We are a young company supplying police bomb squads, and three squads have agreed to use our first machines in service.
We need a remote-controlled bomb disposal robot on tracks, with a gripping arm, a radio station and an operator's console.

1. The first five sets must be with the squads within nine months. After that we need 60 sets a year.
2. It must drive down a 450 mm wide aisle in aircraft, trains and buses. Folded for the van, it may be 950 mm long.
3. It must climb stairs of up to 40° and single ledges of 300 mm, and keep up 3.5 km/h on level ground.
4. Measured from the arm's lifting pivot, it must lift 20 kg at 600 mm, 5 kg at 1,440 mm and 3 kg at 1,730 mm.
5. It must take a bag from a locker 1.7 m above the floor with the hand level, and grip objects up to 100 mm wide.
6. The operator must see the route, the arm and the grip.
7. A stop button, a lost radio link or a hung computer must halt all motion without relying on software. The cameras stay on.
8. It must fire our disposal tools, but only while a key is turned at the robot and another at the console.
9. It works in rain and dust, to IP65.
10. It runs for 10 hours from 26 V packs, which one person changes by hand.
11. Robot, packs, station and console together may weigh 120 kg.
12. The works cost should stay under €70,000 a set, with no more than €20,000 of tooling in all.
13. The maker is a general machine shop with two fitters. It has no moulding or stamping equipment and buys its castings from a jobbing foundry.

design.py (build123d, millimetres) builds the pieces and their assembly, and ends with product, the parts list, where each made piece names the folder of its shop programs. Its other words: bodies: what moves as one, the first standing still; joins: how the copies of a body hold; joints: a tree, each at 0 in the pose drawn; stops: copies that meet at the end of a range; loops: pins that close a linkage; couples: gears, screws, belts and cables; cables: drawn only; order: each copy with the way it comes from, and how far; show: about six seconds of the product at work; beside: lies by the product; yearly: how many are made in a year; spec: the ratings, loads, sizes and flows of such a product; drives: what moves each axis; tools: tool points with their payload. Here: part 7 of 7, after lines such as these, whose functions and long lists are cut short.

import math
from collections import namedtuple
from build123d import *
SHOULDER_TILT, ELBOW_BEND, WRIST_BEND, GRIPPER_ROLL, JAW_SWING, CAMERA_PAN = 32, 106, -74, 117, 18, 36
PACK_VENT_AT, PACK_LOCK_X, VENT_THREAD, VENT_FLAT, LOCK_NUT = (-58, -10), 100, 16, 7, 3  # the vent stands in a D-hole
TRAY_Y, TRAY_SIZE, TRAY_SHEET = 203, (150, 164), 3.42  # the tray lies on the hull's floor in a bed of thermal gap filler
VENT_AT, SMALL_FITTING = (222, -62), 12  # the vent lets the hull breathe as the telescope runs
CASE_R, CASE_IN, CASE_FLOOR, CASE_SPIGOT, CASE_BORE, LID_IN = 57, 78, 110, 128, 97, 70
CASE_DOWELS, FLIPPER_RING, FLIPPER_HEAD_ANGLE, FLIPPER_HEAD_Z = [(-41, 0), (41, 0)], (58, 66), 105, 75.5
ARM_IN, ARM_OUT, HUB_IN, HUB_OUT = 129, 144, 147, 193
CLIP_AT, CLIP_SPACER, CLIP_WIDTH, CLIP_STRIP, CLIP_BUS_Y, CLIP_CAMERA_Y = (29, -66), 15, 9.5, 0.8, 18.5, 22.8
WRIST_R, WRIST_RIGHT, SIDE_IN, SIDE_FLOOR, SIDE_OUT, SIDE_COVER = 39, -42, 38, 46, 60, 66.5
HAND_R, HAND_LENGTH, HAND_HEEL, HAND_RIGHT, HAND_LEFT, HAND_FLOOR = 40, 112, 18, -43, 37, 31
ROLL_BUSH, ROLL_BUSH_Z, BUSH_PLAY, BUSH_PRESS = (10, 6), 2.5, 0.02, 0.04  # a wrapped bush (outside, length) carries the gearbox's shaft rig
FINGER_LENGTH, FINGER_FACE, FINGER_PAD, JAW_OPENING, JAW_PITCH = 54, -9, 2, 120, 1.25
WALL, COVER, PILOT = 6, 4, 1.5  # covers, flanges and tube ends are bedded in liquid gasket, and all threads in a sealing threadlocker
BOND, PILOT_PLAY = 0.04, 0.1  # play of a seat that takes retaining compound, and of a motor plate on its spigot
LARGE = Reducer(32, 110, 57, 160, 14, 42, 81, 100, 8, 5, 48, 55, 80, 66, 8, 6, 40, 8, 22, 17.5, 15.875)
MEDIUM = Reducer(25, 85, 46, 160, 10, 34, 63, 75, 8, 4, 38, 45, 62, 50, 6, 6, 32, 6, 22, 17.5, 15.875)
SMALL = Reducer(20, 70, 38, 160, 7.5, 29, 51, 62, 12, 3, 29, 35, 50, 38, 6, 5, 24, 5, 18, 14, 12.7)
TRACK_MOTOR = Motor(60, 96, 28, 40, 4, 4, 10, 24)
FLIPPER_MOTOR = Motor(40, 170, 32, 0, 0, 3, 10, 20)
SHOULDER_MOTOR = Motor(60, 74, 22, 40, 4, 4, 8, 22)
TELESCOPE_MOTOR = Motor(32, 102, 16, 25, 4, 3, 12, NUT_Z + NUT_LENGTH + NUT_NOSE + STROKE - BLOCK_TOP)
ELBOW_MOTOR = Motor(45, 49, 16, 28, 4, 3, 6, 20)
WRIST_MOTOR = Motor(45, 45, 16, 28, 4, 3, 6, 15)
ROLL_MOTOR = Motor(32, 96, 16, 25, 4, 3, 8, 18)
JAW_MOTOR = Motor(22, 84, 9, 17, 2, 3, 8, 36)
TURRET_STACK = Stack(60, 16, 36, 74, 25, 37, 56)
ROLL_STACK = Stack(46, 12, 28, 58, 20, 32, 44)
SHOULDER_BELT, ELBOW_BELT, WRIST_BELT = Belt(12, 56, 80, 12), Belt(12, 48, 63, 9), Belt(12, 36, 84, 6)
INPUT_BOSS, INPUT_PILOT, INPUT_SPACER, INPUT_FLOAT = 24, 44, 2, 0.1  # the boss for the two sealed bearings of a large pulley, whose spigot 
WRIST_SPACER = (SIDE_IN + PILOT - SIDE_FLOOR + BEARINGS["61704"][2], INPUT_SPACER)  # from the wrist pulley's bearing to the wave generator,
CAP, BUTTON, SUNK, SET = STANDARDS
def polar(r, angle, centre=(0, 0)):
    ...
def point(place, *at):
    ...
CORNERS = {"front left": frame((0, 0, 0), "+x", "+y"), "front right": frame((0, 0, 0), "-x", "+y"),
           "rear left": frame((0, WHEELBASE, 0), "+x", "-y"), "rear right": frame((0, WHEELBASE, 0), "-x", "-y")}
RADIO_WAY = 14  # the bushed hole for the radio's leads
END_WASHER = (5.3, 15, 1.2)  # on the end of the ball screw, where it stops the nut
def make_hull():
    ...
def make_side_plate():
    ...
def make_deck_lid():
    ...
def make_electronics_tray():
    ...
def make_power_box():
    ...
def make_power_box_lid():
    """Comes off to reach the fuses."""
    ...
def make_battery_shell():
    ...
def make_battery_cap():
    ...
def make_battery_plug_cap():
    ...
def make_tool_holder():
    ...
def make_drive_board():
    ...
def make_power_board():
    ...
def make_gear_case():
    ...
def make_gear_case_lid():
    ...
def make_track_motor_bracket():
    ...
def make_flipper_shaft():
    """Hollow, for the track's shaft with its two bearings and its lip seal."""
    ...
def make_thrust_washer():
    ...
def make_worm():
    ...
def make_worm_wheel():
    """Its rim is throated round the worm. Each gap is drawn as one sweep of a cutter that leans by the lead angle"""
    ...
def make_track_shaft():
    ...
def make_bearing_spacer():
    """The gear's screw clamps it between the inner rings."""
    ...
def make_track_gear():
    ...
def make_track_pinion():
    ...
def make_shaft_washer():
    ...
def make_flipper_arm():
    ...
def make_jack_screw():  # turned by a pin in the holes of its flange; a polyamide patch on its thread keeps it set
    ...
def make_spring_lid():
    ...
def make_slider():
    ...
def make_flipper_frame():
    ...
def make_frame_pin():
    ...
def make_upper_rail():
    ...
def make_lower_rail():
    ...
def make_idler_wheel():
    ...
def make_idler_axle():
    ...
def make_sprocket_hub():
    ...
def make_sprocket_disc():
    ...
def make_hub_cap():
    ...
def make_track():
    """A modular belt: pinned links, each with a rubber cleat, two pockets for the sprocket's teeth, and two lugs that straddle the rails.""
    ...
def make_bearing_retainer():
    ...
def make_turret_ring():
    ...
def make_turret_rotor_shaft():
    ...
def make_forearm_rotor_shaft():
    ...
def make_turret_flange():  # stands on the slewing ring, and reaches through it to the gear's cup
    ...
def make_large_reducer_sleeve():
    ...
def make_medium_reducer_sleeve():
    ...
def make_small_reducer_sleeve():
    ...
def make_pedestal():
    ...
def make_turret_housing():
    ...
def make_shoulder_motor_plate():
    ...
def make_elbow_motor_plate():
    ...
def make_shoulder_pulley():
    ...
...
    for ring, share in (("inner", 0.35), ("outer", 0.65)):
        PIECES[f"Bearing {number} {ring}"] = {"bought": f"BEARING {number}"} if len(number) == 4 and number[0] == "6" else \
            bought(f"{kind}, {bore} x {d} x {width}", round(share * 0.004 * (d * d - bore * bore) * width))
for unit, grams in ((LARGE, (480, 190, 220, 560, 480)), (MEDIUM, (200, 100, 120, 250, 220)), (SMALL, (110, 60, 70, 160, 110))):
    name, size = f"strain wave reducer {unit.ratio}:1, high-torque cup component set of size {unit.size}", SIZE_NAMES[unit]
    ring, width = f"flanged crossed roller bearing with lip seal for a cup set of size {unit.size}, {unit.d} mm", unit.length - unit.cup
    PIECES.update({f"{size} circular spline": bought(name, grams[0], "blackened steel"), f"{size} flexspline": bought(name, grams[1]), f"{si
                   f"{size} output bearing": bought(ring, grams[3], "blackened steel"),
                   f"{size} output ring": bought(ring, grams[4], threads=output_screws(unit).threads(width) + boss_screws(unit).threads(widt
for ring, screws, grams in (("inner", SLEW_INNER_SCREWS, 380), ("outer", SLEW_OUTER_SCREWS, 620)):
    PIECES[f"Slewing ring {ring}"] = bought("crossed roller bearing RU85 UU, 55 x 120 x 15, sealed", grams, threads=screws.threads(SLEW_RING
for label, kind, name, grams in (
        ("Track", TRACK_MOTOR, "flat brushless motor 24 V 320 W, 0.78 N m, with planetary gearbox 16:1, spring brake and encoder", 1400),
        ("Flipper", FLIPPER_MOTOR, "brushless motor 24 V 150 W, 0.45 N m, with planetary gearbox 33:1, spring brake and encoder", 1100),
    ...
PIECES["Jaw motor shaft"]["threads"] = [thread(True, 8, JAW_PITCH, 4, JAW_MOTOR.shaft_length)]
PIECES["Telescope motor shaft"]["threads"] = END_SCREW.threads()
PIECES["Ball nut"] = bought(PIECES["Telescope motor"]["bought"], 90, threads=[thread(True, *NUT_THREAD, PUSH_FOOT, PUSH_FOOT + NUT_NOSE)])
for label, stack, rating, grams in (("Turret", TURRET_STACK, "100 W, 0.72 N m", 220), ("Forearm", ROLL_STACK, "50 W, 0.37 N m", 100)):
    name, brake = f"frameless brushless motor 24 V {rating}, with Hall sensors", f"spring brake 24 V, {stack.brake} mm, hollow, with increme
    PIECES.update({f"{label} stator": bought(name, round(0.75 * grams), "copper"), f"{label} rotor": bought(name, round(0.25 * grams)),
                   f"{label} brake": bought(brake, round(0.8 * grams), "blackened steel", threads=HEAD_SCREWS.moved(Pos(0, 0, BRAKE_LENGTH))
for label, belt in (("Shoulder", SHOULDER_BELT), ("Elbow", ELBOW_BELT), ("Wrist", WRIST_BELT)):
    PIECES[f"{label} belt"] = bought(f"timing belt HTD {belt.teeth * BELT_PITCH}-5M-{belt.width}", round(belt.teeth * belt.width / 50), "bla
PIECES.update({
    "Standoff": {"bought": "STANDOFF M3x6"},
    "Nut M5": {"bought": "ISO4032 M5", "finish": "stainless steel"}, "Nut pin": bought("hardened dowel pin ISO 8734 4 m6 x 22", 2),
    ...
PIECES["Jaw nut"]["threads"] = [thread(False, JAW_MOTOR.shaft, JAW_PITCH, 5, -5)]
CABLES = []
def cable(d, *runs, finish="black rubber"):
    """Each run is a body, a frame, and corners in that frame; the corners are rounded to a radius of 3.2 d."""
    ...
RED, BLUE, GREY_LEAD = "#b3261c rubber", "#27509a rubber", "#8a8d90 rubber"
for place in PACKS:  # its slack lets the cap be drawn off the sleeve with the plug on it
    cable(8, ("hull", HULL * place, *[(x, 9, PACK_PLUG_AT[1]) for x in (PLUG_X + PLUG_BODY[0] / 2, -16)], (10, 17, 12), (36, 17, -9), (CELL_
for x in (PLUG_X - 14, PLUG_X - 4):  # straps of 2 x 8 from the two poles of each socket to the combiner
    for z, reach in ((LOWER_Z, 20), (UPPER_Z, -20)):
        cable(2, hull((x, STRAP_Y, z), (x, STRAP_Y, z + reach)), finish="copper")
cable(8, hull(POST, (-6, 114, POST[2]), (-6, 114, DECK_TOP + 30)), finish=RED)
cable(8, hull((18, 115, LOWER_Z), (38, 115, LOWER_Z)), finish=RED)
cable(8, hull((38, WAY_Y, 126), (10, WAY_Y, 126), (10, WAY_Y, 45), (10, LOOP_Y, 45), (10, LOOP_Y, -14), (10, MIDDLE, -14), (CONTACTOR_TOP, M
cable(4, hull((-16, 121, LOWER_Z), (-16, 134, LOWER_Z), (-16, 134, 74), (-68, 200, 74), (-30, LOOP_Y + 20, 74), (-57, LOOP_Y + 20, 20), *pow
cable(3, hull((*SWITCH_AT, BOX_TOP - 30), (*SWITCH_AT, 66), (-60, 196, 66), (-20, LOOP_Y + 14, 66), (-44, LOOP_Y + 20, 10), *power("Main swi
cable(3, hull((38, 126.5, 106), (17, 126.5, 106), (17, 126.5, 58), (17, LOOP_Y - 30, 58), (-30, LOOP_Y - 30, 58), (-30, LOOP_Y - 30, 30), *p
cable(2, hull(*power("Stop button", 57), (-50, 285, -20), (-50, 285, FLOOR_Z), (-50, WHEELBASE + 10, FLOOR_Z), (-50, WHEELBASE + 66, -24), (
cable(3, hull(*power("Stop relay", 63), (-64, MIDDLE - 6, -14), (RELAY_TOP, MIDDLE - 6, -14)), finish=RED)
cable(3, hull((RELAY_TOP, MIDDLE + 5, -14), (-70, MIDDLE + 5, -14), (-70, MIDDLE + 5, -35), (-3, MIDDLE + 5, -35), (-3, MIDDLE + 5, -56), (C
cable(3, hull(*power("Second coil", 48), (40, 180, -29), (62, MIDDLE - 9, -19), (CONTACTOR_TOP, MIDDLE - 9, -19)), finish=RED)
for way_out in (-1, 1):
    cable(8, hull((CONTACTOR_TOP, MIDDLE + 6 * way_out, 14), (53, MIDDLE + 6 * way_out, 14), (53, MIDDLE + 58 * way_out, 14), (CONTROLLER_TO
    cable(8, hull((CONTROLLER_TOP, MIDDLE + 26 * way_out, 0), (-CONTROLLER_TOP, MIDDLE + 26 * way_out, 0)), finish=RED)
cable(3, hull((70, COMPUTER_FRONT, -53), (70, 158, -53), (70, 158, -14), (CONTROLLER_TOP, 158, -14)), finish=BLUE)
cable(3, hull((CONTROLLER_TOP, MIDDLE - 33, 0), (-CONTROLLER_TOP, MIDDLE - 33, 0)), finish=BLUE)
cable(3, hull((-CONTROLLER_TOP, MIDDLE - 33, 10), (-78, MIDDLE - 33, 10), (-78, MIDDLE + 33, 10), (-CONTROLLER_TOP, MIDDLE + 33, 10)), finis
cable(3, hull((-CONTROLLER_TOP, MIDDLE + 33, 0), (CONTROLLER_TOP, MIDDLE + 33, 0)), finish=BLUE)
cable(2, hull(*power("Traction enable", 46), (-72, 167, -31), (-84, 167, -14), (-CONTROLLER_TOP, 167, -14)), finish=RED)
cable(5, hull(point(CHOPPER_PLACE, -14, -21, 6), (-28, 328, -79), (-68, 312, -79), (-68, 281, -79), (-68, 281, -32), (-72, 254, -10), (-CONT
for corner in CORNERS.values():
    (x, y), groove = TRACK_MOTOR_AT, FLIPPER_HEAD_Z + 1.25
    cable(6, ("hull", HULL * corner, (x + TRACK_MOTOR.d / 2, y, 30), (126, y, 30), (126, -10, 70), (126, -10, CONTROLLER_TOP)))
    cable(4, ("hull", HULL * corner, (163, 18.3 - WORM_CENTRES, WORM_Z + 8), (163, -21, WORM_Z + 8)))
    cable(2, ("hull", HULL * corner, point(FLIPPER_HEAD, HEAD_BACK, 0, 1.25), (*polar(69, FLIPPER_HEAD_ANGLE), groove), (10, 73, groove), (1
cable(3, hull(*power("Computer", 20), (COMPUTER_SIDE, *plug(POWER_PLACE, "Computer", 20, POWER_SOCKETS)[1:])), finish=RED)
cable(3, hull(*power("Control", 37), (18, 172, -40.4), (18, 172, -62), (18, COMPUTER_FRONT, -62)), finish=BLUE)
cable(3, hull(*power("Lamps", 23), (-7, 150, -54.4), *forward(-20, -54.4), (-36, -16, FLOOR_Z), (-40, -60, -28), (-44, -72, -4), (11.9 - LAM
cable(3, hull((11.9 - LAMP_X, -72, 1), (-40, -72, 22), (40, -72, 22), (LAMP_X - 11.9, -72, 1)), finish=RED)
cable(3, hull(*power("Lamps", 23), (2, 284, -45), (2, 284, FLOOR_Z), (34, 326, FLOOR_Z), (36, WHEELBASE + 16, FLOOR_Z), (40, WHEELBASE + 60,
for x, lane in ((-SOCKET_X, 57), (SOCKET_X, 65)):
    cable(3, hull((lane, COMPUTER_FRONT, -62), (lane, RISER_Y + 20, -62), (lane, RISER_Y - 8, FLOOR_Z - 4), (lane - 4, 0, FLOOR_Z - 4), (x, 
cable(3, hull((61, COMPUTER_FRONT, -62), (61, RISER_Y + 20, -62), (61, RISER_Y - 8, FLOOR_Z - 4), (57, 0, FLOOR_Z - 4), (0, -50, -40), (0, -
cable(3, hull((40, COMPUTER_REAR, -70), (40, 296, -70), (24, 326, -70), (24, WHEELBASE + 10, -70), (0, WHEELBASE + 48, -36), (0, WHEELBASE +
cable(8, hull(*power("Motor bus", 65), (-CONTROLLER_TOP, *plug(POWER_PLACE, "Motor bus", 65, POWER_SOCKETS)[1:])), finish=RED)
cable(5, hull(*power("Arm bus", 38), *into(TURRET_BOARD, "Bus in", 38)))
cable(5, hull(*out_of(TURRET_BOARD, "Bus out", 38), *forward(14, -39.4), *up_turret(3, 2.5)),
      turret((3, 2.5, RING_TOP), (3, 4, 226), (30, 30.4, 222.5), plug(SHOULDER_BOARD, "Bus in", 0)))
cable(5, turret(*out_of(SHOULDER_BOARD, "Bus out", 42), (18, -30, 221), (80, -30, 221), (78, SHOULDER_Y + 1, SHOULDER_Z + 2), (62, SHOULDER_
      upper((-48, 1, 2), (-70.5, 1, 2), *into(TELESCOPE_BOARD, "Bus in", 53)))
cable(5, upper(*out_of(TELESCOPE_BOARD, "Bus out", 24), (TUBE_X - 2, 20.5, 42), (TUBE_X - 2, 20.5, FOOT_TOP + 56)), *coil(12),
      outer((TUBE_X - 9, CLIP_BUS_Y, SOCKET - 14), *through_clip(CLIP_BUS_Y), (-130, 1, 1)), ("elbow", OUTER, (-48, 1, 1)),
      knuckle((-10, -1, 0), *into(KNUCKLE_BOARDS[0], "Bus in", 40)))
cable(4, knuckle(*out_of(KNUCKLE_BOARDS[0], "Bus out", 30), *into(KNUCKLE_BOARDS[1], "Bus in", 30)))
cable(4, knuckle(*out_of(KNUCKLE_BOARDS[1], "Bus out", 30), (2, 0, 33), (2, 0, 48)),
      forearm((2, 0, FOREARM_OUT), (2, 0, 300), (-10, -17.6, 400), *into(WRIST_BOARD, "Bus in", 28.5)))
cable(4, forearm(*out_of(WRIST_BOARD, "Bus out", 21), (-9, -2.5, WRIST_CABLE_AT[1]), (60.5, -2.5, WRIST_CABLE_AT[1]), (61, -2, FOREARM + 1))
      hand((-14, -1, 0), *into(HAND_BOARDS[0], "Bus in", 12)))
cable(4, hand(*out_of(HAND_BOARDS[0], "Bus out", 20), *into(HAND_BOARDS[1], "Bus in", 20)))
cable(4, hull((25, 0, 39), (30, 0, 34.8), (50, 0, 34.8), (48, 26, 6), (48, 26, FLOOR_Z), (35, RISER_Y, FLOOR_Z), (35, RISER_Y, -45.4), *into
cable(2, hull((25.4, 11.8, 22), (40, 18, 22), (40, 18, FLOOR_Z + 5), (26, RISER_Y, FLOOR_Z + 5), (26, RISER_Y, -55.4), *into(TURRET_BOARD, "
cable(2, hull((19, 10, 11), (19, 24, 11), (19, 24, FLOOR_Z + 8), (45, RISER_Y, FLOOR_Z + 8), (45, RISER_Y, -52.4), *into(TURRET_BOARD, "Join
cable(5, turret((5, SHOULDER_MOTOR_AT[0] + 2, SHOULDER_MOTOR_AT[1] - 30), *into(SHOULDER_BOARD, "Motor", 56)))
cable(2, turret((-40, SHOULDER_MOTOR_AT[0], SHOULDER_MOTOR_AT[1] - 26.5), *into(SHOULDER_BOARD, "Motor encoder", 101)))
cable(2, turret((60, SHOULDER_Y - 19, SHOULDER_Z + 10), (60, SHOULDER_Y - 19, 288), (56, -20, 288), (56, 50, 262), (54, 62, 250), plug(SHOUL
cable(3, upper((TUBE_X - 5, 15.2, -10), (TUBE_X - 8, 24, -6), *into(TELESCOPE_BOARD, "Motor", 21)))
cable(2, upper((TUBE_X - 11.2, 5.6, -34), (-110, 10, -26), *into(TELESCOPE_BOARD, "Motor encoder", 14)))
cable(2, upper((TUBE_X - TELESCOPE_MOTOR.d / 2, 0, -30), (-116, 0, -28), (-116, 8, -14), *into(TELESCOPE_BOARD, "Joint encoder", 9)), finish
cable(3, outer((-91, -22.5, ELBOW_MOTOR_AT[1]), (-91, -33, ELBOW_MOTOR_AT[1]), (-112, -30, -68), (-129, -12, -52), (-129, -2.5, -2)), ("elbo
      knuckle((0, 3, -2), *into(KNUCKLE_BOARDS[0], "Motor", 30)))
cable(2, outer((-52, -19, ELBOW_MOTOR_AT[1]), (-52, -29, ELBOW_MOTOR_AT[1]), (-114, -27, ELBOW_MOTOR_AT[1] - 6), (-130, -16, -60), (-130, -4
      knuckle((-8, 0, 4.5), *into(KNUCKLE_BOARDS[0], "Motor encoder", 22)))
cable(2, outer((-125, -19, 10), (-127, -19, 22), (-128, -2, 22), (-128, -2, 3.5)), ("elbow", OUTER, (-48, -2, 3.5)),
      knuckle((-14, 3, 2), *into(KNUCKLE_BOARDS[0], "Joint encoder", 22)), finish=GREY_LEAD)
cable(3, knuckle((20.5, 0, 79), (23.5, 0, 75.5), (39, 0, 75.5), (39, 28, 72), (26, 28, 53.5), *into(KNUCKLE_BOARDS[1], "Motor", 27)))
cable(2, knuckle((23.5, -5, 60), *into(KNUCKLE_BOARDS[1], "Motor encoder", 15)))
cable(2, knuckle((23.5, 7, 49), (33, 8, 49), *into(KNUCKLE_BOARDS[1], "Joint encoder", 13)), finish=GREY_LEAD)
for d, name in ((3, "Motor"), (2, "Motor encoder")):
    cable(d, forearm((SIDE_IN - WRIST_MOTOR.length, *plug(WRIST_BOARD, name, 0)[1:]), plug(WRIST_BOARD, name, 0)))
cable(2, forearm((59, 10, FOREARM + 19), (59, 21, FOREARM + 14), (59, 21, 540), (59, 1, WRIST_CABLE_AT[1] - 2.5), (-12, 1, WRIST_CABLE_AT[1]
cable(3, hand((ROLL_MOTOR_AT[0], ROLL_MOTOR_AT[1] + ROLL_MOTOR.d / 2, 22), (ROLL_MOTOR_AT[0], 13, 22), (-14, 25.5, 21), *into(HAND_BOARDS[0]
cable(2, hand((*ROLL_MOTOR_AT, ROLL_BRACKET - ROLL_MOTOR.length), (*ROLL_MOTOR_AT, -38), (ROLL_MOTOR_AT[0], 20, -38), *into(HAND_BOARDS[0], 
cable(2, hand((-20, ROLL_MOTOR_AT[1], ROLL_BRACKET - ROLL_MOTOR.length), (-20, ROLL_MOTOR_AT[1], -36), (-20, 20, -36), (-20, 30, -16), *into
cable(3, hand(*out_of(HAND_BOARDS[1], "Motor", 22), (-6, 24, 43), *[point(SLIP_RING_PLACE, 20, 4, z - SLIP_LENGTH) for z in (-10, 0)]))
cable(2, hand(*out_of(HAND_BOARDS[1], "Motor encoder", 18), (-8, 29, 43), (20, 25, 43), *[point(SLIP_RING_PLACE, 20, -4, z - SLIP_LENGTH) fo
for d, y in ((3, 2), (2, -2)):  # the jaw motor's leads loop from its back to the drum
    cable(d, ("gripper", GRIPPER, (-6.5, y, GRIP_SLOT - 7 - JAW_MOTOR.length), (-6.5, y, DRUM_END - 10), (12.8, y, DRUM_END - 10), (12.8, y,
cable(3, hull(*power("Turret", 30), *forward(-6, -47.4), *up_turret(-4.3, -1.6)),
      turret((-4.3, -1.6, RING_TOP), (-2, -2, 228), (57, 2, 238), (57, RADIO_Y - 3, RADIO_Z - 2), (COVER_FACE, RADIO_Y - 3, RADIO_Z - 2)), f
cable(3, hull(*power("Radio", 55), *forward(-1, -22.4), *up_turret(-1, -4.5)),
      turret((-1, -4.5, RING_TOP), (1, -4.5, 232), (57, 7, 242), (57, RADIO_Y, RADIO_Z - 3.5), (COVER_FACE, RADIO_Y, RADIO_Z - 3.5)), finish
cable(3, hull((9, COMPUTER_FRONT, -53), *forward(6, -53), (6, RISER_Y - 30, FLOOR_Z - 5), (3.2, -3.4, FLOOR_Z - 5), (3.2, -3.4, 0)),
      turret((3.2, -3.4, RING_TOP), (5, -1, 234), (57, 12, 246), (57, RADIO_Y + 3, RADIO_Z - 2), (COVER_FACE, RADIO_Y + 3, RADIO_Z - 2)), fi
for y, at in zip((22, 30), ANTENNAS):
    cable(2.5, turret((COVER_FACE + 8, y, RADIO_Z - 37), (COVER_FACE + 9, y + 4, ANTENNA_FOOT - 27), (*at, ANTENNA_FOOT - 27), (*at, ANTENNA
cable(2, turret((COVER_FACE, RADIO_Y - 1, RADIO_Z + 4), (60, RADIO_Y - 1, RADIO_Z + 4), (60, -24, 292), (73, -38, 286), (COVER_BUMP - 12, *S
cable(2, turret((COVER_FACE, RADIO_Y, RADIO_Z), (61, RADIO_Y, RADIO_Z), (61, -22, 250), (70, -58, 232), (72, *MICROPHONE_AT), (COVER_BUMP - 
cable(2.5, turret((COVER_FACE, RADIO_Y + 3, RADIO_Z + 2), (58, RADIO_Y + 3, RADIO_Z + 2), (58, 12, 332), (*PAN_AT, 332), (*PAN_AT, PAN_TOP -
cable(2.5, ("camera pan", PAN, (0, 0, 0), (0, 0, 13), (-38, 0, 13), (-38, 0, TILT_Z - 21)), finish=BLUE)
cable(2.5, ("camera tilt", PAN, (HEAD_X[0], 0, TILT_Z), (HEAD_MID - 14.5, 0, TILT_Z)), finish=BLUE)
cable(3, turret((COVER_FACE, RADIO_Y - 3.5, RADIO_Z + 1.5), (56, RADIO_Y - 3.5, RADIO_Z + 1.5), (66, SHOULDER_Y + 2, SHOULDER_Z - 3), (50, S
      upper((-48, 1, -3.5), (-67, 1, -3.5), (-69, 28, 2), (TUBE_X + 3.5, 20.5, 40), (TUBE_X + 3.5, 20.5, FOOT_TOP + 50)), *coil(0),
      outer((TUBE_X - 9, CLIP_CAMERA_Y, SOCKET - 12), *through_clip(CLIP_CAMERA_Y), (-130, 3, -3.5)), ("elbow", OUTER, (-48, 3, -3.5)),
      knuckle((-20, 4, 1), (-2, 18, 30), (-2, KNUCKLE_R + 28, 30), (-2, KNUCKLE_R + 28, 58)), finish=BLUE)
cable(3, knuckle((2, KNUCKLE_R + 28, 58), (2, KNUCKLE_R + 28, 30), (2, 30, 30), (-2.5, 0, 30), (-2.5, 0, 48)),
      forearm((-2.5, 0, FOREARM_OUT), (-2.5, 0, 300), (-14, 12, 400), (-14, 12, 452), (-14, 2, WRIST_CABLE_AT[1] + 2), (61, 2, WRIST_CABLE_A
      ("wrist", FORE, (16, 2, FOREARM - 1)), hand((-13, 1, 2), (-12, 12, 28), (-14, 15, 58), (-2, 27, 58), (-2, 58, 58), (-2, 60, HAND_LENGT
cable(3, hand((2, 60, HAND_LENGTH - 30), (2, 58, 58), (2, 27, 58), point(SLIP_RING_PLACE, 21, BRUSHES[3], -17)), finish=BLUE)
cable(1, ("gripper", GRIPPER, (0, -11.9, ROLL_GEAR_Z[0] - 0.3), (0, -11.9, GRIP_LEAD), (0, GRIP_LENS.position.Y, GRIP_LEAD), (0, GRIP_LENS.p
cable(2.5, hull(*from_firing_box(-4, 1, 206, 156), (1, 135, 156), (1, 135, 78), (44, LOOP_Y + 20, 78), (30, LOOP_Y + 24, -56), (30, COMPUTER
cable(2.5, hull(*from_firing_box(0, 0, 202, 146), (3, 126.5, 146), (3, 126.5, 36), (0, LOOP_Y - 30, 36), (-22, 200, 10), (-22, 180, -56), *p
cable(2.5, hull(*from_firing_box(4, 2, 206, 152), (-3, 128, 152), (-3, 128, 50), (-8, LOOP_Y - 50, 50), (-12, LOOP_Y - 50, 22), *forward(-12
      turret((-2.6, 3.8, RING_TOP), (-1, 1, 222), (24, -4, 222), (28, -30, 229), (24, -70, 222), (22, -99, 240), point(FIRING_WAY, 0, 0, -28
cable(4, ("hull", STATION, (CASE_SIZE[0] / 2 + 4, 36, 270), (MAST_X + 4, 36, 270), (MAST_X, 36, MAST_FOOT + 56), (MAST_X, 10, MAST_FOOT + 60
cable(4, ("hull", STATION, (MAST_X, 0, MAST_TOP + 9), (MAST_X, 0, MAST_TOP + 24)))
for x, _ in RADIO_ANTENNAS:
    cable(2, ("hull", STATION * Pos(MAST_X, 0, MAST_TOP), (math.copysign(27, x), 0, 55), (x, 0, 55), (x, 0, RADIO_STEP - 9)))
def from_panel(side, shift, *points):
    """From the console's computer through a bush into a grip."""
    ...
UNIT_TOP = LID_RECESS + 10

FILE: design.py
for side in (-1, 1):
    from_panel(side, polar(1.25, 90), (STICK_AT[0], STICK_AT[1] - 26, 25), (STICK_AT[0], STICK_AT[1] - 13.5, 25))
    from_panel(side, polar(1.25, 210), (GRIP_UNIT_AT[0], GRIP_UNIT_AT[1] - 6, 26), (GRIP_UNIT_AT[0], GRIP_UNIT_AT[1] - 6, UNIT_TOP))
from_panel(-1, polar(1.25, 330), (LINK_SOCKET_AT[0] + 6, 70, LINK_SOCKET_AT[1]), (LINK_SOCKET_AT[0], 94, LINK_SOCKET_AT[1]), (LINK_SOCKET_AT[0], 110, LINK_SOCKET_AT[1]))
cable(2, ("hull", CONSOLE, (*STOP_AT, GRIP_TOP - 24), (*STOP_AT, 10), (GRIP_UNIT_AT[0] - 13, 76, 10), (GRIP_UNIT_AT[0] - 13, GRIP_UNIT_AT[1] + 11, 10)), finish=RED)
for x, z in FIRE_SWITCHES.values():
    cable(1.5, ("hull", CONSOLE, (x, 110, z), (x, 103, z), (x, 103, 8), (x, GRIP_UNIT_AT[1] + 11, 8)), finish=RED)


def running_gear(front, rear, turned):
    """Lifts the flippers and runs all four tracks forward."""
    return {**{f"{corner} flipper": front if corner.startswith("front") else rear for corner in CORNERS},
            **{f"{corner} track": turned if corner.endswith("left") else -turned for corner in CORNERS}}


SHOW = [
    {"move": {**running_gear(40, -15, 240), "turret": 25, "camera pan": -CAMERA_PAN, "jaws": nut_travel(JAW_OPENING)}, "seconds": 1.2},
    {"move": {"shoulder": -25, "telescope": 150, "elbow": -15, "wrist": -80, "gripper": 63, "camera tilt": 25}, "seconds": 1.4},
    {"move": {"jaws": nut_travel(20)}, "seconds": 0.6},
    {"move": {"turret": 70, "shoulder": 15, "telescope": -60, "elbow": -35, "forearm": 90, "wrist": -40, "camera tilt": -20}, "seconds": 1.5},
    {"move": {**running_gear(0, 0, 0), **dict.fromkeys(("turret", "shoulder", "telescope", "elbow", "forearm", "wrist", "gripper", "jaws", "camera pan", "camera tilt"), 0)}, "seconds": 1.5},
]


if __name__ == "__main__":
    assembly = Compound(children=[
        *copies("Hull", make_hull()),  # Hull
        *copies("Lamp", make_lamp()),  # Lamp
        *copies("Lamp lens", make_lamp_lens()),  # Lamp lens
        *copies("Socket", make_socket()),  # Socket
        *copies("Nose camera", make_nose_camera()),  # Nose camera
        *copies("Nose lens", lens(10, 3, 6.5)),  # Nose lens
        *copies("Stop button", make_stop_button()),  # Stop button
        *copies("Electronics tray", make_electronics_tray()),  # Electronics tray
        *copies("Standoff", sleeve(3, 4.2, 0, 6)),  # Standoff
        *copies("Power board", make_power_board()),  # Power board
        *copies("Tray gap pad", make_gap_pad(6 - TRAY_SHEET)),  # Tray gap pad
        *copies("Drive board", make_drive_board()),  # Drive board
        *copies("Computer", make_computer()),  # Computer
        *copies("Brake chopper", make_brake_chopper()),  # Brake chopper
        *copies("Side plate", make_side_plate()),  # Side plate
        *copies("Hull vent", threaded_fitting(SMALL_FITTING, 6, 15, 8)),  # Hull vent
        *copies("Traction controller", make_traction_controller()),  # Traction controller
        *copies("Contactor", make_contactor()),  # Contactor
        *copies("Flipper shaft", make_flipper_shaft()),  # Flipper shaft
        *copies("Worm wheel", make_worm_wheel()),  # Worm wheel
        *copies("Disc spring", make_disc_spring()),  # Disc spring
        *copies("Thrust washer", make_thrust_washer()),  # Thrust washer
        *copies("Tab washer", make_tab_washer()),  # Tab washer
        *copies("Clutch nut", make_clutch_nut()),  # Clutch nut
        *copies("Flipper encoder ring", make_encoder_ring(*FLIPPER_RING)),  # Flipper encoder ring
        *copies("Bearing NKIA5903 inner", make_bearing_ring("NKIA5903", outer=False)),  # Bearing NKIA5903 inner
        *copies("Bearing NKIA5903 outer", make_bearing_ring("NKIA5903", outer=True)),  # Bearing NKIA5903 outer
        *copies("Gear case", make_gear_case()),  # Gear case
        *copies("Bearing 61809 inner", make_bearing_ring("61809", outer=False)),  # Bearing 61809 inner
        *copies("Bearing 61809 outer", make_bearing_ring("61809", outer=True)),  # Bearing 61809 outer
        *copies("Pin 8x14", make_pin(8, 14)),  # Pin 8x14
        *copies("Bearing 7001 inner", make_bearing_ring("7001", outer=False)),  # Bearing 7001 inner
        *copies("Bearing 7001 outer", make_bearing_ring("7001", outer=True)),  # Bearing 7001 outer
        *copies("Shaft seal", lip_seal(45, 58, 7, CASE_SPIGOT)),  # Shaft seal
        *copies("Worm", make_worm()),  # Worm
        *copies("Bearing 7002 inner", make_bearing_ring("7002", outer=False)),  # Bearing 7002 inner
        *copies("Bearing 7002 outer", make_bearing_ring("7002", outer=True)),  # Bearing 7002 outer
        *copies("End cap", make_end_cap()),  # End cap
        *copies("Flipper motor", make_motor_case(FLIPPER_MOTOR)),  # Flipper motor
        *copies("Flipper motor shaft", make_motor_shaft(FLIPPER_MOTOR)),  # Flipper motor shaft
        *copies("Gear case lid", make_gear_case_lid()),  # Gear case lid
        *copies("Bearing 61807 inner", make_bearing_ring("61807", outer=False)),  # Bearing 61807 inner
        *copies("Bearing 61807 outer", make_bearing_ring("61807", outer=True)),  # Bearing 61807 outer
        *copies("Encoder head", make_encoder_head()),  # Encoder head
        *copies("Track shaft", make_track_shaft()),  # Track shaft
        *copies("Bearing spacer", make_bearing_spacer()),  # Bearing spacer
        *copies("Bearing 3803 inner", make_bearing_ring("3803", outer=False)),  # Bearing 3803 inner
        *copies("Bearing 3803 outer", make_bearing_ring("3803", outer=True)),  # Bearing 3803 outer
        *copies("Track shaft seal", lip_seal(24, 32, 4, ARM_OUT)),  # Track shaft seal
        *copies("Gear key", make_key("Gear key")),  # Gear key
        *copies("Track gear", make_track_gear()),  # Track gear
        *copies("Shaft washer", make_shaft_washer()),  # Shaft washer
        *copies("Track motor bracket", make_track_motor_bracket()),  # Track motor bracket
        *copies("Track motor", make_motor_case(TRACK_MOTOR)),  # Track motor
        *copies("Track motor shaft", make_motor_shaft(TRACK_MOTOR)),  # Track motor shaft
        *copies("Track pinion", make_track_pinion()),  # Track pinion
        *copies("Stop relay", make_stop_relay()),  # Stop relay
        *copies("Flipper arm", make_flipper_arm()),  # Flipper arm
        *copies("Tension spring", make_tension_spring()),  # Tension spring
        *copies("Hub key", make_key("Hub key")),  # Hub key
        *copies("Sprocket hub", make_sprocket_hub()),  # Sprocket hub
        *copies("Sprocket disc", make_sprocket_disc()),  # Sprocket disc
        *copies("Hub cap", make_hub_cap()),  # Hub cap
        *copies("Jack screw", make_jack_screw()),  # Jack screw
        *copies("Flipper frame", make_flipper_frame()),  # Flipper frame
        *copies("Slider", make_slider()),  # Slider
        *copies("Frame pin", make_frame_pin()),  # Frame pin
        *copies("Upper rail", make_upper_rail()),  # Upper rail
        *copies("Lower rail", make_lower_rail()),  # Lower rail
        *copies("Bearing 3001 inner", make_bearing_ring("3001", outer=False)),  # Bearing 3001 inner
        *copies("Bearing 3001 outer", make_bearing_ring("3001", outer=True)),  # Bearing 3001 outer
        *copies("Idler axle", make_idler_axle()),  # Idler axle
        *copies("Idler wheel", make_idler_wheel()),  # Idler wheel
        *copies("Pin 6x24", make_pin(6, 24)),  # Pin 6x24
        *copies("Spring lid", make_spring_lid()),  # Spring lid
        *copies("Track", make_track()),  # Track
        *copies("Turret ring", make_turret_ring()),  # Turret ring
        *copies("Bearing 6805 inner", make_bearing_ring("6805", outer=False)),  # Bearing 6805 inner
        *copies("Bearing 6805 outer", make_bearing_ring("6805", outer=True)),  # Bearing 6805 outer
        *copies("Bearing retainer", make_bearing_retainer()),  # Bearing retainer
        *copies("Turret rotor shaft", make_turret_rotor_shaft()),  # Turret rotor shaft
        *copies("Medium wave generator", make_wave_generator(MEDIUM)),  # Medium wave generator
        *copies("Medium circular spline", make_circular_spline(MEDIUM)),  # Medium circular spline
        *copies("Slewing ring outer", make_slewing_ring(outer=True)),  # Slewing ring outer
        *copies("Slewing ring inner", make_slewing_ring(outer=False)),  # Slewing ring inner
        *copies("Turret flange", make_turret_flange()),  # Turret flange
        *copies("Medium flexspline", make_flexspline(MEDIUM)),  # Medium flexspline
        *copies("Turret guard tube", make_turret_guard_tube()),  # Turret guard tube
        *copies("Large V-ring", make_v_ring(LARGE.tube)),  # Large V-ring
        *copies("Turret stator", make_stator(TURRET_STACK)),  # Turret stator
        *copies("Turret rotor", make_magnet_rotor(TURRET_STACK)),  # Turret rotor
        *copies("Turret brake", make_brake(TURRET_STACK)),  # Turret brake
        *copies("Turret brake disc", make_brake_disc(TURRET_STACK)),  # Turret brake disc
        *copies("Large encoder ring", make_encoder_ring(LARGE.tube)),  # Large encoder ring
        *copies("Deck lid", make_deck_lid()),  # Deck lid
        *copies("Edge liner", make_edge_liner()),  # Edge liner
        *copies("Pack stud", make_pack_stud()),  # Pack stud
        *copies("Nut M5", make_nut(5, 8, 4.7)),  # Nut M5
        *copies("Fuse holder", make_fuse_holder()),  # Fuse holder
        *copies("Power box", make_power_box()),  # Power box
        *copies("Battery socket", make_battery_socket()),  # Battery socket
        *copies("Battery combiner", make_battery_combiner()),  # Battery combiner
        *copies("Lock nut", make_nut(VENT_THREAD, 19, LOCK_NUT)),  # Lock nut
        *copies("Power box lid", make_power_box_lid()),  # Power box lid
        *copies("Grommet", make_grommet()),  # Grommet
        *copies("Main switch", make_main_switch()),  # Main switch
        *copies("Tool holder", make_tool_holder()),  # Tool holder
        *copies("Firing box", make_firing_box()),  # Firing box
        *copies("Hatch seal", make_hatch_seal()),  # Hatch seal
        *copies("Battery shell", make_battery_shell()),  # Battery shell
        *copies("Cell pack", make_cell_pack()),  # Cell pack
        *copies("Battery plug cap", make_battery_plug_cap()),  # Battery plug cap
        *copies("Battery cap", make_battery_cap()),  # Battery cap
        *copies("Battery plug", make_battery_plug()),  # Battery plug
        *copies("Vent plug", make_vent_plug()),  # Vent plug
        *copies("Pack handle", make_pack_handle()),  # Pack handle
        *copies("Pack lug", make_pack_lug()),  # Pack lug
        *copies("Turret housing", make_turret_housing()),  # Turret housing
        *copies("Pedestal", make_pedestal()),  # Pedestal
        *copies("Shoulder motor plate", make_shoulder_motor_plate()),  # Shoulder motor plate
        *copies("Shoulder motor", make_motor_case(SHOULDER_MOTOR)),  # Shoulder motor
        *copies("Shoulder motor shaft", make_motor_shaft(SHOULDER_MOTOR)),  # Shoulder motor shaft
        *copies("Shoulder motor pulley", make_shoulder_motor_pulley()),  # Shoulder motor pulley
        *copies("Shoulder pulley", make_shoulder_pulley()),  # Shoulder pulley
        *copies("Input spacer", sleeve(25.05, 28, 0, INPUT_SPACER)),  # Input spacer
        *copies("Large wave generator", make_wave_generator(LARGE)),  # Large wave generator
        *copies("Large circular spline", make_circular_spline(LARGE)),  # Large circular spline
        *copies("Large reducer sleeve", make_large_reducer_sleeve()),  # Large reducer sleeve
        *copies("Large output ring", make_output_ring(LARGE)),  # Large output ring
        *copies("Large output bearing", make_output_bearing(LARGE)),  # Large output bearing
        *copies("Large flexspline", make_flexspline(LARGE)),  # Large flexspline
        *copies("Shoulder guard tube", make_shoulder_guard_tube()),  # Shoulder guard tube
        *copies("Shoulder belt", make_belt(SHOULDER_BELT)),  # Shoulder belt
        *copies("Pulley flange", make_pulley_flange()),  # Pulley flange
        *copies("Turret cover", make_turret_cover()),  # Turret cover
        *copies("Microphone", make_pin(10, 6)),  # Microphone
        *copies("Radio bush", sleeve(RADIO_WAY - 2, RADIO_WAY - BOND, -3, 0)),  # Radio bush
        *copies("Speaker", make_speaker()),  # Speaker
        *copies("Gap pad", make_gap_pad(2)),  # Gap pad
        *copies("Radio module", make_radio_module()),  # Radio module
        *copies("Antenna bracket", make_antenna_bracket()),  # Antenna bracket
        *copies("Star knob", make_star_knob()),  # Star knob
        *copies("Wing screw", make_wing_screw()),  # Wing screw
        *copies("Antenna spring", make_antenna_spring()),  # Antenna spring
        *copies("Antenna", make_antenna()),  # Antenna
        *copies("Service lid", make_service_lid()),  # Service lid
        *copies("Firing sockets", make_firing_sockets()),  # Firing sockets
        *copies("Pan base", make_pan_base()),  # Pan base
        *copies("Servo case", make_servo_case()),  # Servo case
        *copies("Servo output", make_servo_output()),  # Servo output
        *copies("Camera yoke", make_camera_yoke()),  # Camera yoke
        *copies("Yoke cover", make_yoke_cover()),  # Yoke cover
        *copies("Camera head", make_camera_head()),  # Camera head
        *copies("Zoom lamp ring", make_lamp_ring(56, 42, 36)),  # Zoom lamp ring
        *copies("Zoom camera", make_zoom_camera()),  # Zoom camera
        *copies("Camera head cover", make_camera_head_cover()),  # Camera head cover
        *copies("Shoulder block", make_shoulder_block()),  # Shoulder block
        *copies("Tube foot", make_tube_foot()),  # Tube foot
        *copies("Telescope motor", make_motor_case(TELESCOPE_MOTOR)),  # Telescope motor
        *copies("Telescope motor shaft", make_motor_shaft(TELESCOPE_MOTOR)),  # Telescope motor shaft
        *copies("Ball nut", make_ball_nut()),  # Ball nut
        *copies("End washer", sleeve(*END_WASHER[:2], 0, END_WASHER[2])),  # End washer
        *copies("Push tube", make_push_tube()),  # Push tube
        *copies("Screw guard", make_screw_guard()),  # Screw guard
        *copies("Guard nose", make_guard_nose()),  # Guard nose
        *copies("Inner tube", make_inner_tube()),  # Inner tube
        *copies("Pad shim", make_pad_shim()),  # Pad shim
        *copies("Slide pad", make_slide_pad()),  # Slide pad
        *copies("Outer tube", make_outer_tube()),  # Outer tube
        *copies("Cable strip", make_cable_strip()),  # Cable strip
        *copies("Wiper", make_wiper()),  # Wiper
        *copies("Elbow housing", make_elbow_housing()),  # Elbow housing
        *copies("Elbow motor plate", make_elbow_motor_plate()),  # Elbow motor plate
        *copies("Elbow motor", make_motor_case(ELBOW_MOTOR)),  # Elbow motor
        *copies("Elbow motor shaft", make_motor_shaft(ELBOW_MOTOR)),  # Elbow motor shaft
        *copies("Elbow motor pulley", make_elbow_motor_pulley()),  # Elbow motor pulley
        *copies("Elbow pulley", make_elbow_pulley()),  # Elbow pulley
        *copies("Medium reducer sleeve", make_medium_reducer_sleeve()),  # Medium reducer sleeve
        *copies("Medium output ring", make_output_ring(MEDIUM)),  # Medium output ring
        *copies("Medium output bearing", make_output_bearing(MEDIUM)),  # Medium output bearing
        *copies("Elbow guard tube", make_elbow_guard_tube()),  # Elbow guard tube
        *copies("Elbow belt", make_belt(ELBOW_BELT)),  # Elbow belt
        *copies("Clip spacer", sleeve(3.2, 6, 0, CLIP_SPACER)),  # Clip spacer
        *copies("Cable clip", make_cable_clip()),  # Cable clip
        *copies("Elbow cover", make_elbow_cover()),  # Elbow cover
        *copies("Shoulder cover", make_shoulder_cover()),  # Shoulder cover
        *copies("Elbow block", make_elbow_block()),  # Elbow block
        *copies("Roll neck", make_roll_neck()),  # Roll neck
        *copies("Bearing 6804 inner", make_bearing_ring("6804", outer=False)),  # Bearing 6804 inner
        *copies("Bearing 6804 outer", make_bearing_ring("6804", outer=True)),  # Bearing 6804 outer
        *copies("Forearm rotor shaft", make_forearm_rotor_shaft()),  # Forearm rotor shaft
        *copies("Small wave generator", make_wave_generator(SMALL)),  # Small wave generator
        *copies("Small circular spline", make_circular_spline(SMALL)),  # Small circular spline
        *copies("Small reducer sleeve", make_small_reducer_sleeve()),  # Small reducer sleeve
        *copies("Small output ring", make_output_ring(SMALL)),  # Small output ring
        *copies("Small output bearing", make_output_bearing(SMALL)),  # Small output bearing
        *copies("Small flexspline", make_flexspline(SMALL)),  # Small flexspline
        *copies("Forearm guard tube", make_forearm_guard_tube()),  # Forearm guard tube
        *copies("Small V-ring", make_v_ring(SMALL.tube)),  # Small V-ring
        *copies("Forearm stator", make_stator(ROLL_STACK)),  # Forearm stator
        *copies("Forearm rotor", make_magnet_rotor(ROLL_STACK)),  # Forearm rotor
        *copies("Forearm brake", make_brake(ROLL_STACK)),  # Forearm brake
        *copies("Forearm brake disc", make_brake_disc(ROLL_STACK)),  # Forearm brake disc
        *copies("Small encoder ring", make_encoder_ring(SMALL.tube)),  # Small encoder ring
        *copies("Elbow block cover", make_elbow_block_cover()),  # Elbow block cover
        *copies("Elbow camera case", make_elbow_camera_case()),  # Elbow camera case
        *copies("Lamp ring", make_lamp_ring(42, 34, 29)),  # Lamp ring
        *copies("Camera", lens(14.5, -30, 5)),  # Camera
        *copies("Forearm collar", make_forearm_collar()),  # Forearm collar
        *copies("Forearm tube", make_forearm_tube()),  # Forearm tube
        *copies("Wrist barrel", make_wrist_barrel()),  # Wrist barrel
        *copies("Pin 6x14", make_pin(6, 14)),  # Pin 6x14
        *copies("Side housing", make_side_housing()),  # Side housing
        *copies("Wrist bush", sleeve(10, 12 - BOND, 0, SIDE_FLOOR - SIDE_IN)),  # Wrist bush
        *copies("Bearing 61704 inner", make_bearing_ring("61704", outer=False)),  # Bearing 61704 inner
        *copies("Bearing 61704 outer", make_bearing_ring("61704", outer=True)),  # Bearing 61704 outer
        *copies("Wrist motor", make_motor_case(WRIST_MOTOR)),  # Wrist motor
        *copies("Wrist motor shaft", make_motor_shaft(WRIST_MOTOR)),  # Wrist motor shaft
        *copies("Wrist motor pulley", make_wrist_motor_pulley()),  # Wrist motor pulley
        *copies("Wrist pulley", make_wrist_pulley()),  # Wrist pulley
        *copies("Wrist input spacer", sleeve(20.05, 22, *WRIST_SPACER)),  # Wrist input spacer
        *copies("Wrist guard tube", make_wrist_guard_tube()),  # Wrist guard tube
        *copies("Wrist belt", make_belt(WRIST_BELT)),  # Wrist belt
        *copies("Side cover", make_side_cover()),  # Side cover
        *copies("Barrel cover", make_barrel_cover()),  # Barrel cover
        *copies("Hand housing", make_hand_housing()),  # Hand housing
        *copies("Roll collar", make_roll_collar()),  # Roll collar
        *copies("Roll seal", lip_seal(*ROLL_SEAL, HAND_LENGTH + 6)),  # Roll seal
        *copies("Roll shaft", make_roll_shaft()),  # Roll shaft
        *copies("Bearing RB3010 inner", make_bearing_ring("RB3010", outer=False)),  # Bearing RB3010 inner
        *copies("Bearing RB3010 outer", make_bearing_ring("RB3010", outer=True)),  # Bearing RB3010 outer
        *copies("Roll gear", make_roll_gear()),  # Roll gear
        *copies("Roll bracket", make_roll_bracket()),  # Roll bracket
        *copies("Roll bush", sleeve(ROLL_MOTOR.shaft + BUSH_PLAY, ROLL_BUSH[0] + BUSH_PRESS, 0, ROLL_BUSH[1])),  # Roll bush
        *copies("Roll motor", make_motor_case(ROLL_MOTOR)),  # Roll motor
        *copies("Roll motor shaft", make_motor_shaft(ROLL_MOTOR)),  # Roll motor shaft
        *copies("Roll key", make_key("Roll key")),  # Roll key
        *copies("Roll pinion", make_roll_pinion()),  # Roll pinion
        *copies("Slip ring", make_slip_ring_case()),  # Slip ring
        *copies("Slip ring rotor", make_slip_ring_rotor()),  # Slip ring rotor
        *copies("Hand cover", make_hand_cover()),  # Hand cover
        *copies("Wrist camera case", make_wrist_camera_case()),  # Wrist camera case

        *copies("Square lamp", make_square_lamp()),  # Square lamp
        *copies("Gripper body", make_gripper_body()),  # Gripper body
        *copies("Jaw motor", make_motor_case(JAW_MOTOR)),  # Jaw motor
        *copies("Jaw motor shaft", make_motor_shaft(JAW_MOTOR)),  # Jaw motor shaft
        *copies("Jaw nut", make_jaw_nut()),  # Jaw nut
        *copies("Nut pin", make_pin(NUT_PIN, 22)),  # Nut pin
        *copies("Inner link", make_inner_link()),  # Inner link
        *copies("Pin 5x32", make_pin(5, 32)),  # Pin 5x32
        *copies("Outer link", make_outer_link()),  # Outer link
        *copies("Finger", make_finger()),  # Finger
        *copies("Finger pad", make_finger_pad()),  # Finger pad
        *copies("Finger plate", make_finger_plate()),  # Finger plate
        *copies("Pin 5x22", make_pin(5, 22)),  # Pin 5x22
        *copies("Gripper cap", make_gripper_cap()),  # Gripper cap
        *copies("Load hook", make_load_hook()),  # Load hook
        *copies("Camera bush", sleeve(4, 5.5 - BOND, 0, 12)),  # Camera bush
        *copies("Gripper camera case", make_gripper_camera_case()),  # Gripper camera case
        *copies("Gripper camera", make_gripper_camera()),  # Gripper camera
        *copies("Station case", make_station_case()),  # Station case
        *copies("Mast clamp", make_mast_clamp()),  # Mast clamp
        *copies("Mast", make_mast()),  # Mast
        *copies("Radio head", make_radio_head()),  # Radio head
        *copies("Station radio", make_station_radio()),  # Station radio
        *copies("Radio lid", make_radio_lid()),  # Radio lid
        *copies("Station antenna", make_station_antenna()),  # Station antenna
        *copies("Console housing", make_console_housing()),  # Console housing
        *copies("Console bush", sleeve(5, 7 - BOND, 0, WALL)),  # Console bush
        *copies("Right grip", make_right_grip()),  # Right grip
        *copies("Joystick", make_joystick()),  # Joystick
        *copies("Grip lid", make_grip_lid()),  # Grip lid
        *copies("Stop sender", make_grip_unit()),  # Stop sender
        *copies("Left grip", make_left_grip()),  # Left grip
        *copies("Console radio", make_grip_unit()),  # Console radio
        *copies("Console socket", threaded_fitting(SMALL_FITTING, 10, 15, 6)),  # Console socket
        *copies("Arming switch", make_arming_switch()),  # Arming switch
        *copies("Fire button", make_fire_button()),  # Fire button
        *copies("Touchscreen", make_touchscreen()),  # Touchscreen
        *copies("Console hood", make_console_hood()),  # Console hood
        *copies("Button screw M3x10", make_screw(BUTTON, 3, 10)),  # Button screw M3x10
        *copies("Button screw M3x25", make_screw(BUTTON, 3, 25)),  # Button screw M3x25
        *copies("Button screw M3x6", make_screw(BUTTON, 3, 6)),  # Button screw M3x6
        *copies("Button screw M3x8", make_screw(BUTTON, 3, 8)),  # Button screw M3x8
        *copies("Button screw M4x10", make_screw(BUTTON, 4, 10)),  # Button screw M4x10
        *copies("Button screw M4x12", make_screw(BUTTON, 4, 12)),  # Button screw M4x12
        *copies("Button screw M4x14", make_screw(BUTTON, 4, 14)),  # Button screw M4x14
        *copies("Button screw M4x8", make_screw(BUTTON, 4, 8)),  # Button screw M4x8
        *copies("Button screw M5x14", make_screw(BUTTON, 5, 14)),  # Button screw M5x14
        *copies("Button screw M5x16", make_screw(BUTTON, 5, 16)),  # Button screw M5x16
        *copies("Button screw M6x12", make_screw(BUTTON, 6, 12)),  # Button screw M6x12
        *copies("Cap screw M3x10", make_screw(CAP, 3, 10)),  # Cap screw M3x10
        *copies("Cap screw M3x12", make_screw(CAP, 3, 12)),  # Cap screw M3x12
        *copies("Cap screw M3x35", make_screw(CAP, 3, 35)),  # Cap screw M3x35
        *copies("Cap screw M3x8", make_screw(CAP, 3, 8)),  # Cap screw M3x8
        *copies("Cap screw M4x10", make_screw(CAP, 4, 10)),  # Cap screw M4x10
        *copies("Cap screw M4x12", make_screw(CAP, 4, 12)),  # Cap screw M4x12
        *copies("Cap screw M4x14", make_screw(CAP, 4, 14)),  # Cap screw M4x14
        *copies("Cap screw M4x16", make_screw(CAP, 4, 16)),  # Cap screw M4x16
        *copies("Cap screw M4x25", make_screw(CAP, 4, 25)),  # Cap screw M4x25
        *copies("Cap screw M4x30", make_screw(CAP, 4, 30)),  # Cap screw M4x30
        *copies("Cap screw M4x45", make_screw(CAP, 4, 45)),  # Cap screw M4x45
        *copies("Cap screw M4x50", make_screw(CAP, 4, 50)),  # Cap screw M4x50
        *copies("Cap screw M5x12", make_screw(CAP, 5, 12)),  # Cap screw M5x12
        *copies("Cap screw M5x16", make_screw(CAP, 5, 16)),  # Cap screw M5x16
        *copies("Cap screw M5x20", make_screw(CAP, 5, 20)),  # Cap screw M5x20
        *copies("Cap screw M5x25", make_screw(CAP, 5, 25)),  # Cap screw M5x25
        *copies("Cap screw M5x50", make_screw(CAP, 5, 50)),  # Cap screw M5x50
        *copies("Cap screw M5x55", make_screw(CAP, 5, 55)),  # Cap screw M5x55
        *copies("Cap screw M6x14", make_screw(CAP, 6, 14)),  # Cap screw M6x14
        *copies("Cap screw M6x16", make_screw(CAP, 6, 16)),  # Cap screw M6x16
        *copies("Cap screw M6x20", make_screw(CAP, 6, 20)),  # Cap screw M6x20
        *copies("Cap screw M6x25", make_screw(CAP, 6, 25)),  # Cap screw M6x25
        *copies("Cap screw M8x16", make_screw(CAP, 8, 16)),  # Cap screw M8x16
        *copies("Countersunk screw M3x10", make_screw(SUNK, 3, 10)),  # Countersunk screw M3x10
        *copies("Countersunk screw M3x25", make_screw(SUNK, 3, 25)),  # Countersunk screw M3x25
        *copies("Countersunk screw M3x6", make_screw(SUNK, 3, 6)),  # Countersunk screw M3x6
        *copies("Countersunk screw M3x8", make_screw(SUNK, 3, 8)),  # Countersunk screw M3x8
        *copies("Countersunk screw M4x10", make_screw(SUNK, 4, 10)),  # Countersunk screw M4x10
        *copies("Countersunk screw M4x12", make_screw(SUNK, 4, 12)),  # Countersunk screw M4x12
        *copies("Countersunk screw M4x25", make_screw(SUNK, 4, 25)),  # Countersunk screw M4x25
        *copies("Countersunk screw M4x8", make_screw(SUNK, 4, 8)),  # Countersunk screw M4x8
        *copies("Countersunk screw M5x16", make_screw(SUNK, 5, 16)),  # Countersunk screw M5x16
        *copies("Countersunk screw M8x20", make_screw(SUNK, 8, 20)),  # Countersunk screw M8x20
        *copies("Set screw M3x3", make_screw(SET, 3, 3)),  # Set screw M3x3
        *copies("Set screw M3x4", make_screw(SET, 3, 4)),  # Set screw M3x4
        *copies("Set screw M4x5", make_screw(SET, 4, 5)),  # Set screw M4x5
    ])

product = {
    "name": "Bomb disposal robot with four flipper tracks and a seven-axis telescopic arm",
    "yearly": 60,
    "pieces": PIECES,
    "bodies": BODIES,
    "joins": JOINS,
    "joints": JOINTS,
    "stops": STOPS,
    "loops": LOOPS,
    "couples": COUPLES,
    "drives": DRIVES,
    "tools": [{"on": "Gripper body-1", "at": point(GRIPPER, 0, 0, 175), "payload_kg": 5}],
    "beside": BESIDE,
    # Rails. Battery, 26 V: two packs, each with its own 60 A fuse and plug, behind a combiner and a 60 A fuse; the return is the second core of each cable.
    #   The combiner precharges, draws on the fuller pack, and joins the two once they are within 0.2 V, so that neither charges the other.
    # Motor bus, 26 V 60 A, behind two contactors in series: four two-axis controllers, each for one track motor and one flipper motor with their brakes and encoders,
    #   and for the absolute encoder on that flipper's shaft, which keeps its angle known after the clutch has slipped.
    #   The chopper sits on this bus, behind the contactors. Above 31 V it burns what the motors feed back: up to 770 W, against 260 W down a stair and 44 W from the arm.
    # Arm bus, 26 V 10 A, from the motor bus through a fuse of the power board: eight drive boards (turret, shoulder, telescope, elbow, forearm, wrist, gripper, jaws),
    #   each with three half bridges of 10 A for its motor, one for its brake, and 5 V for the motor's Hall sensors and encoder and for the joint's encoder.
    #   Telescope and gripper are read by their motors' multi-turn encoders, on the input for the joint's encoder. The jaw motor hangs behind the slip ring, and finds its zero by closing gently.
    #   The computer shares 8 A out among the arm's axes and 60 A among all, and slows them when they ask for more.
    # Logic, 26 V 5 A, through the 7.5 A fuse, the main switch and a fuse of the power board: the stop circuit and four converters of 12 V 3 A, for the computer and the hull's cameras (24 W),
    #   for the radio with loudspeaker and microphone (14 W), for the camera head with its servos and the three cameras of the arm (22 W, 30 W at the peak), and for the lamps (15 W),
    #   which the computer switches and dims.
    # The computer has two CAN lines. One runs through the four controllers, and the last has its terminator switched on; the other runs from the power board, which has the first terminator,
    #   through the eight drive boards, and the jaws' board has its terminator bridged. From the joints' angles, the motors' currents and its tilt sensor it limits reach and slew, so that the robot doesn't tip over its 400 mm width.
    # Stop: the console's button works its own two-channel sender, whose telegrams go by the radios to the stop relay, past both computers. That relay and the button in the tail each open
    #   both contactors' coils; so does a lost link. A watchdog on the power board opens the first if the computer hangs. The contactors' auxiliary contacts, in series, feed the enable line
    #   of all controllers and drive boards: without it their bridges are off and their brakes close, whatever the software does. The cameras stay on.
    #   A relay of the power board, held by the enable line, feeds the camera head's two servos by a core of their own, so they stop too.
    # Firing: the box fires only while its own key is turned and its permit relay is fed. That relay hangs on the enable line, behind the stop relay's permit contact, which closes only while
    #   the console's key is turned and its guarded button is held. So each stop, a lost link and the main switch disarm it.
    # Firing box, station and console each have their own battery; the joysticks are inputs of the console's panel computer, which feeds its radio and is charged through its socket.
    "cables": CABLES,
    "order": ORDER + ROBOT.steps,
    "show": SHOW,
    "spec": {"grams": 77000 + 2 * 8000 + 12000, "volts": 26, "ip": 65, "run_hours": 10},
}
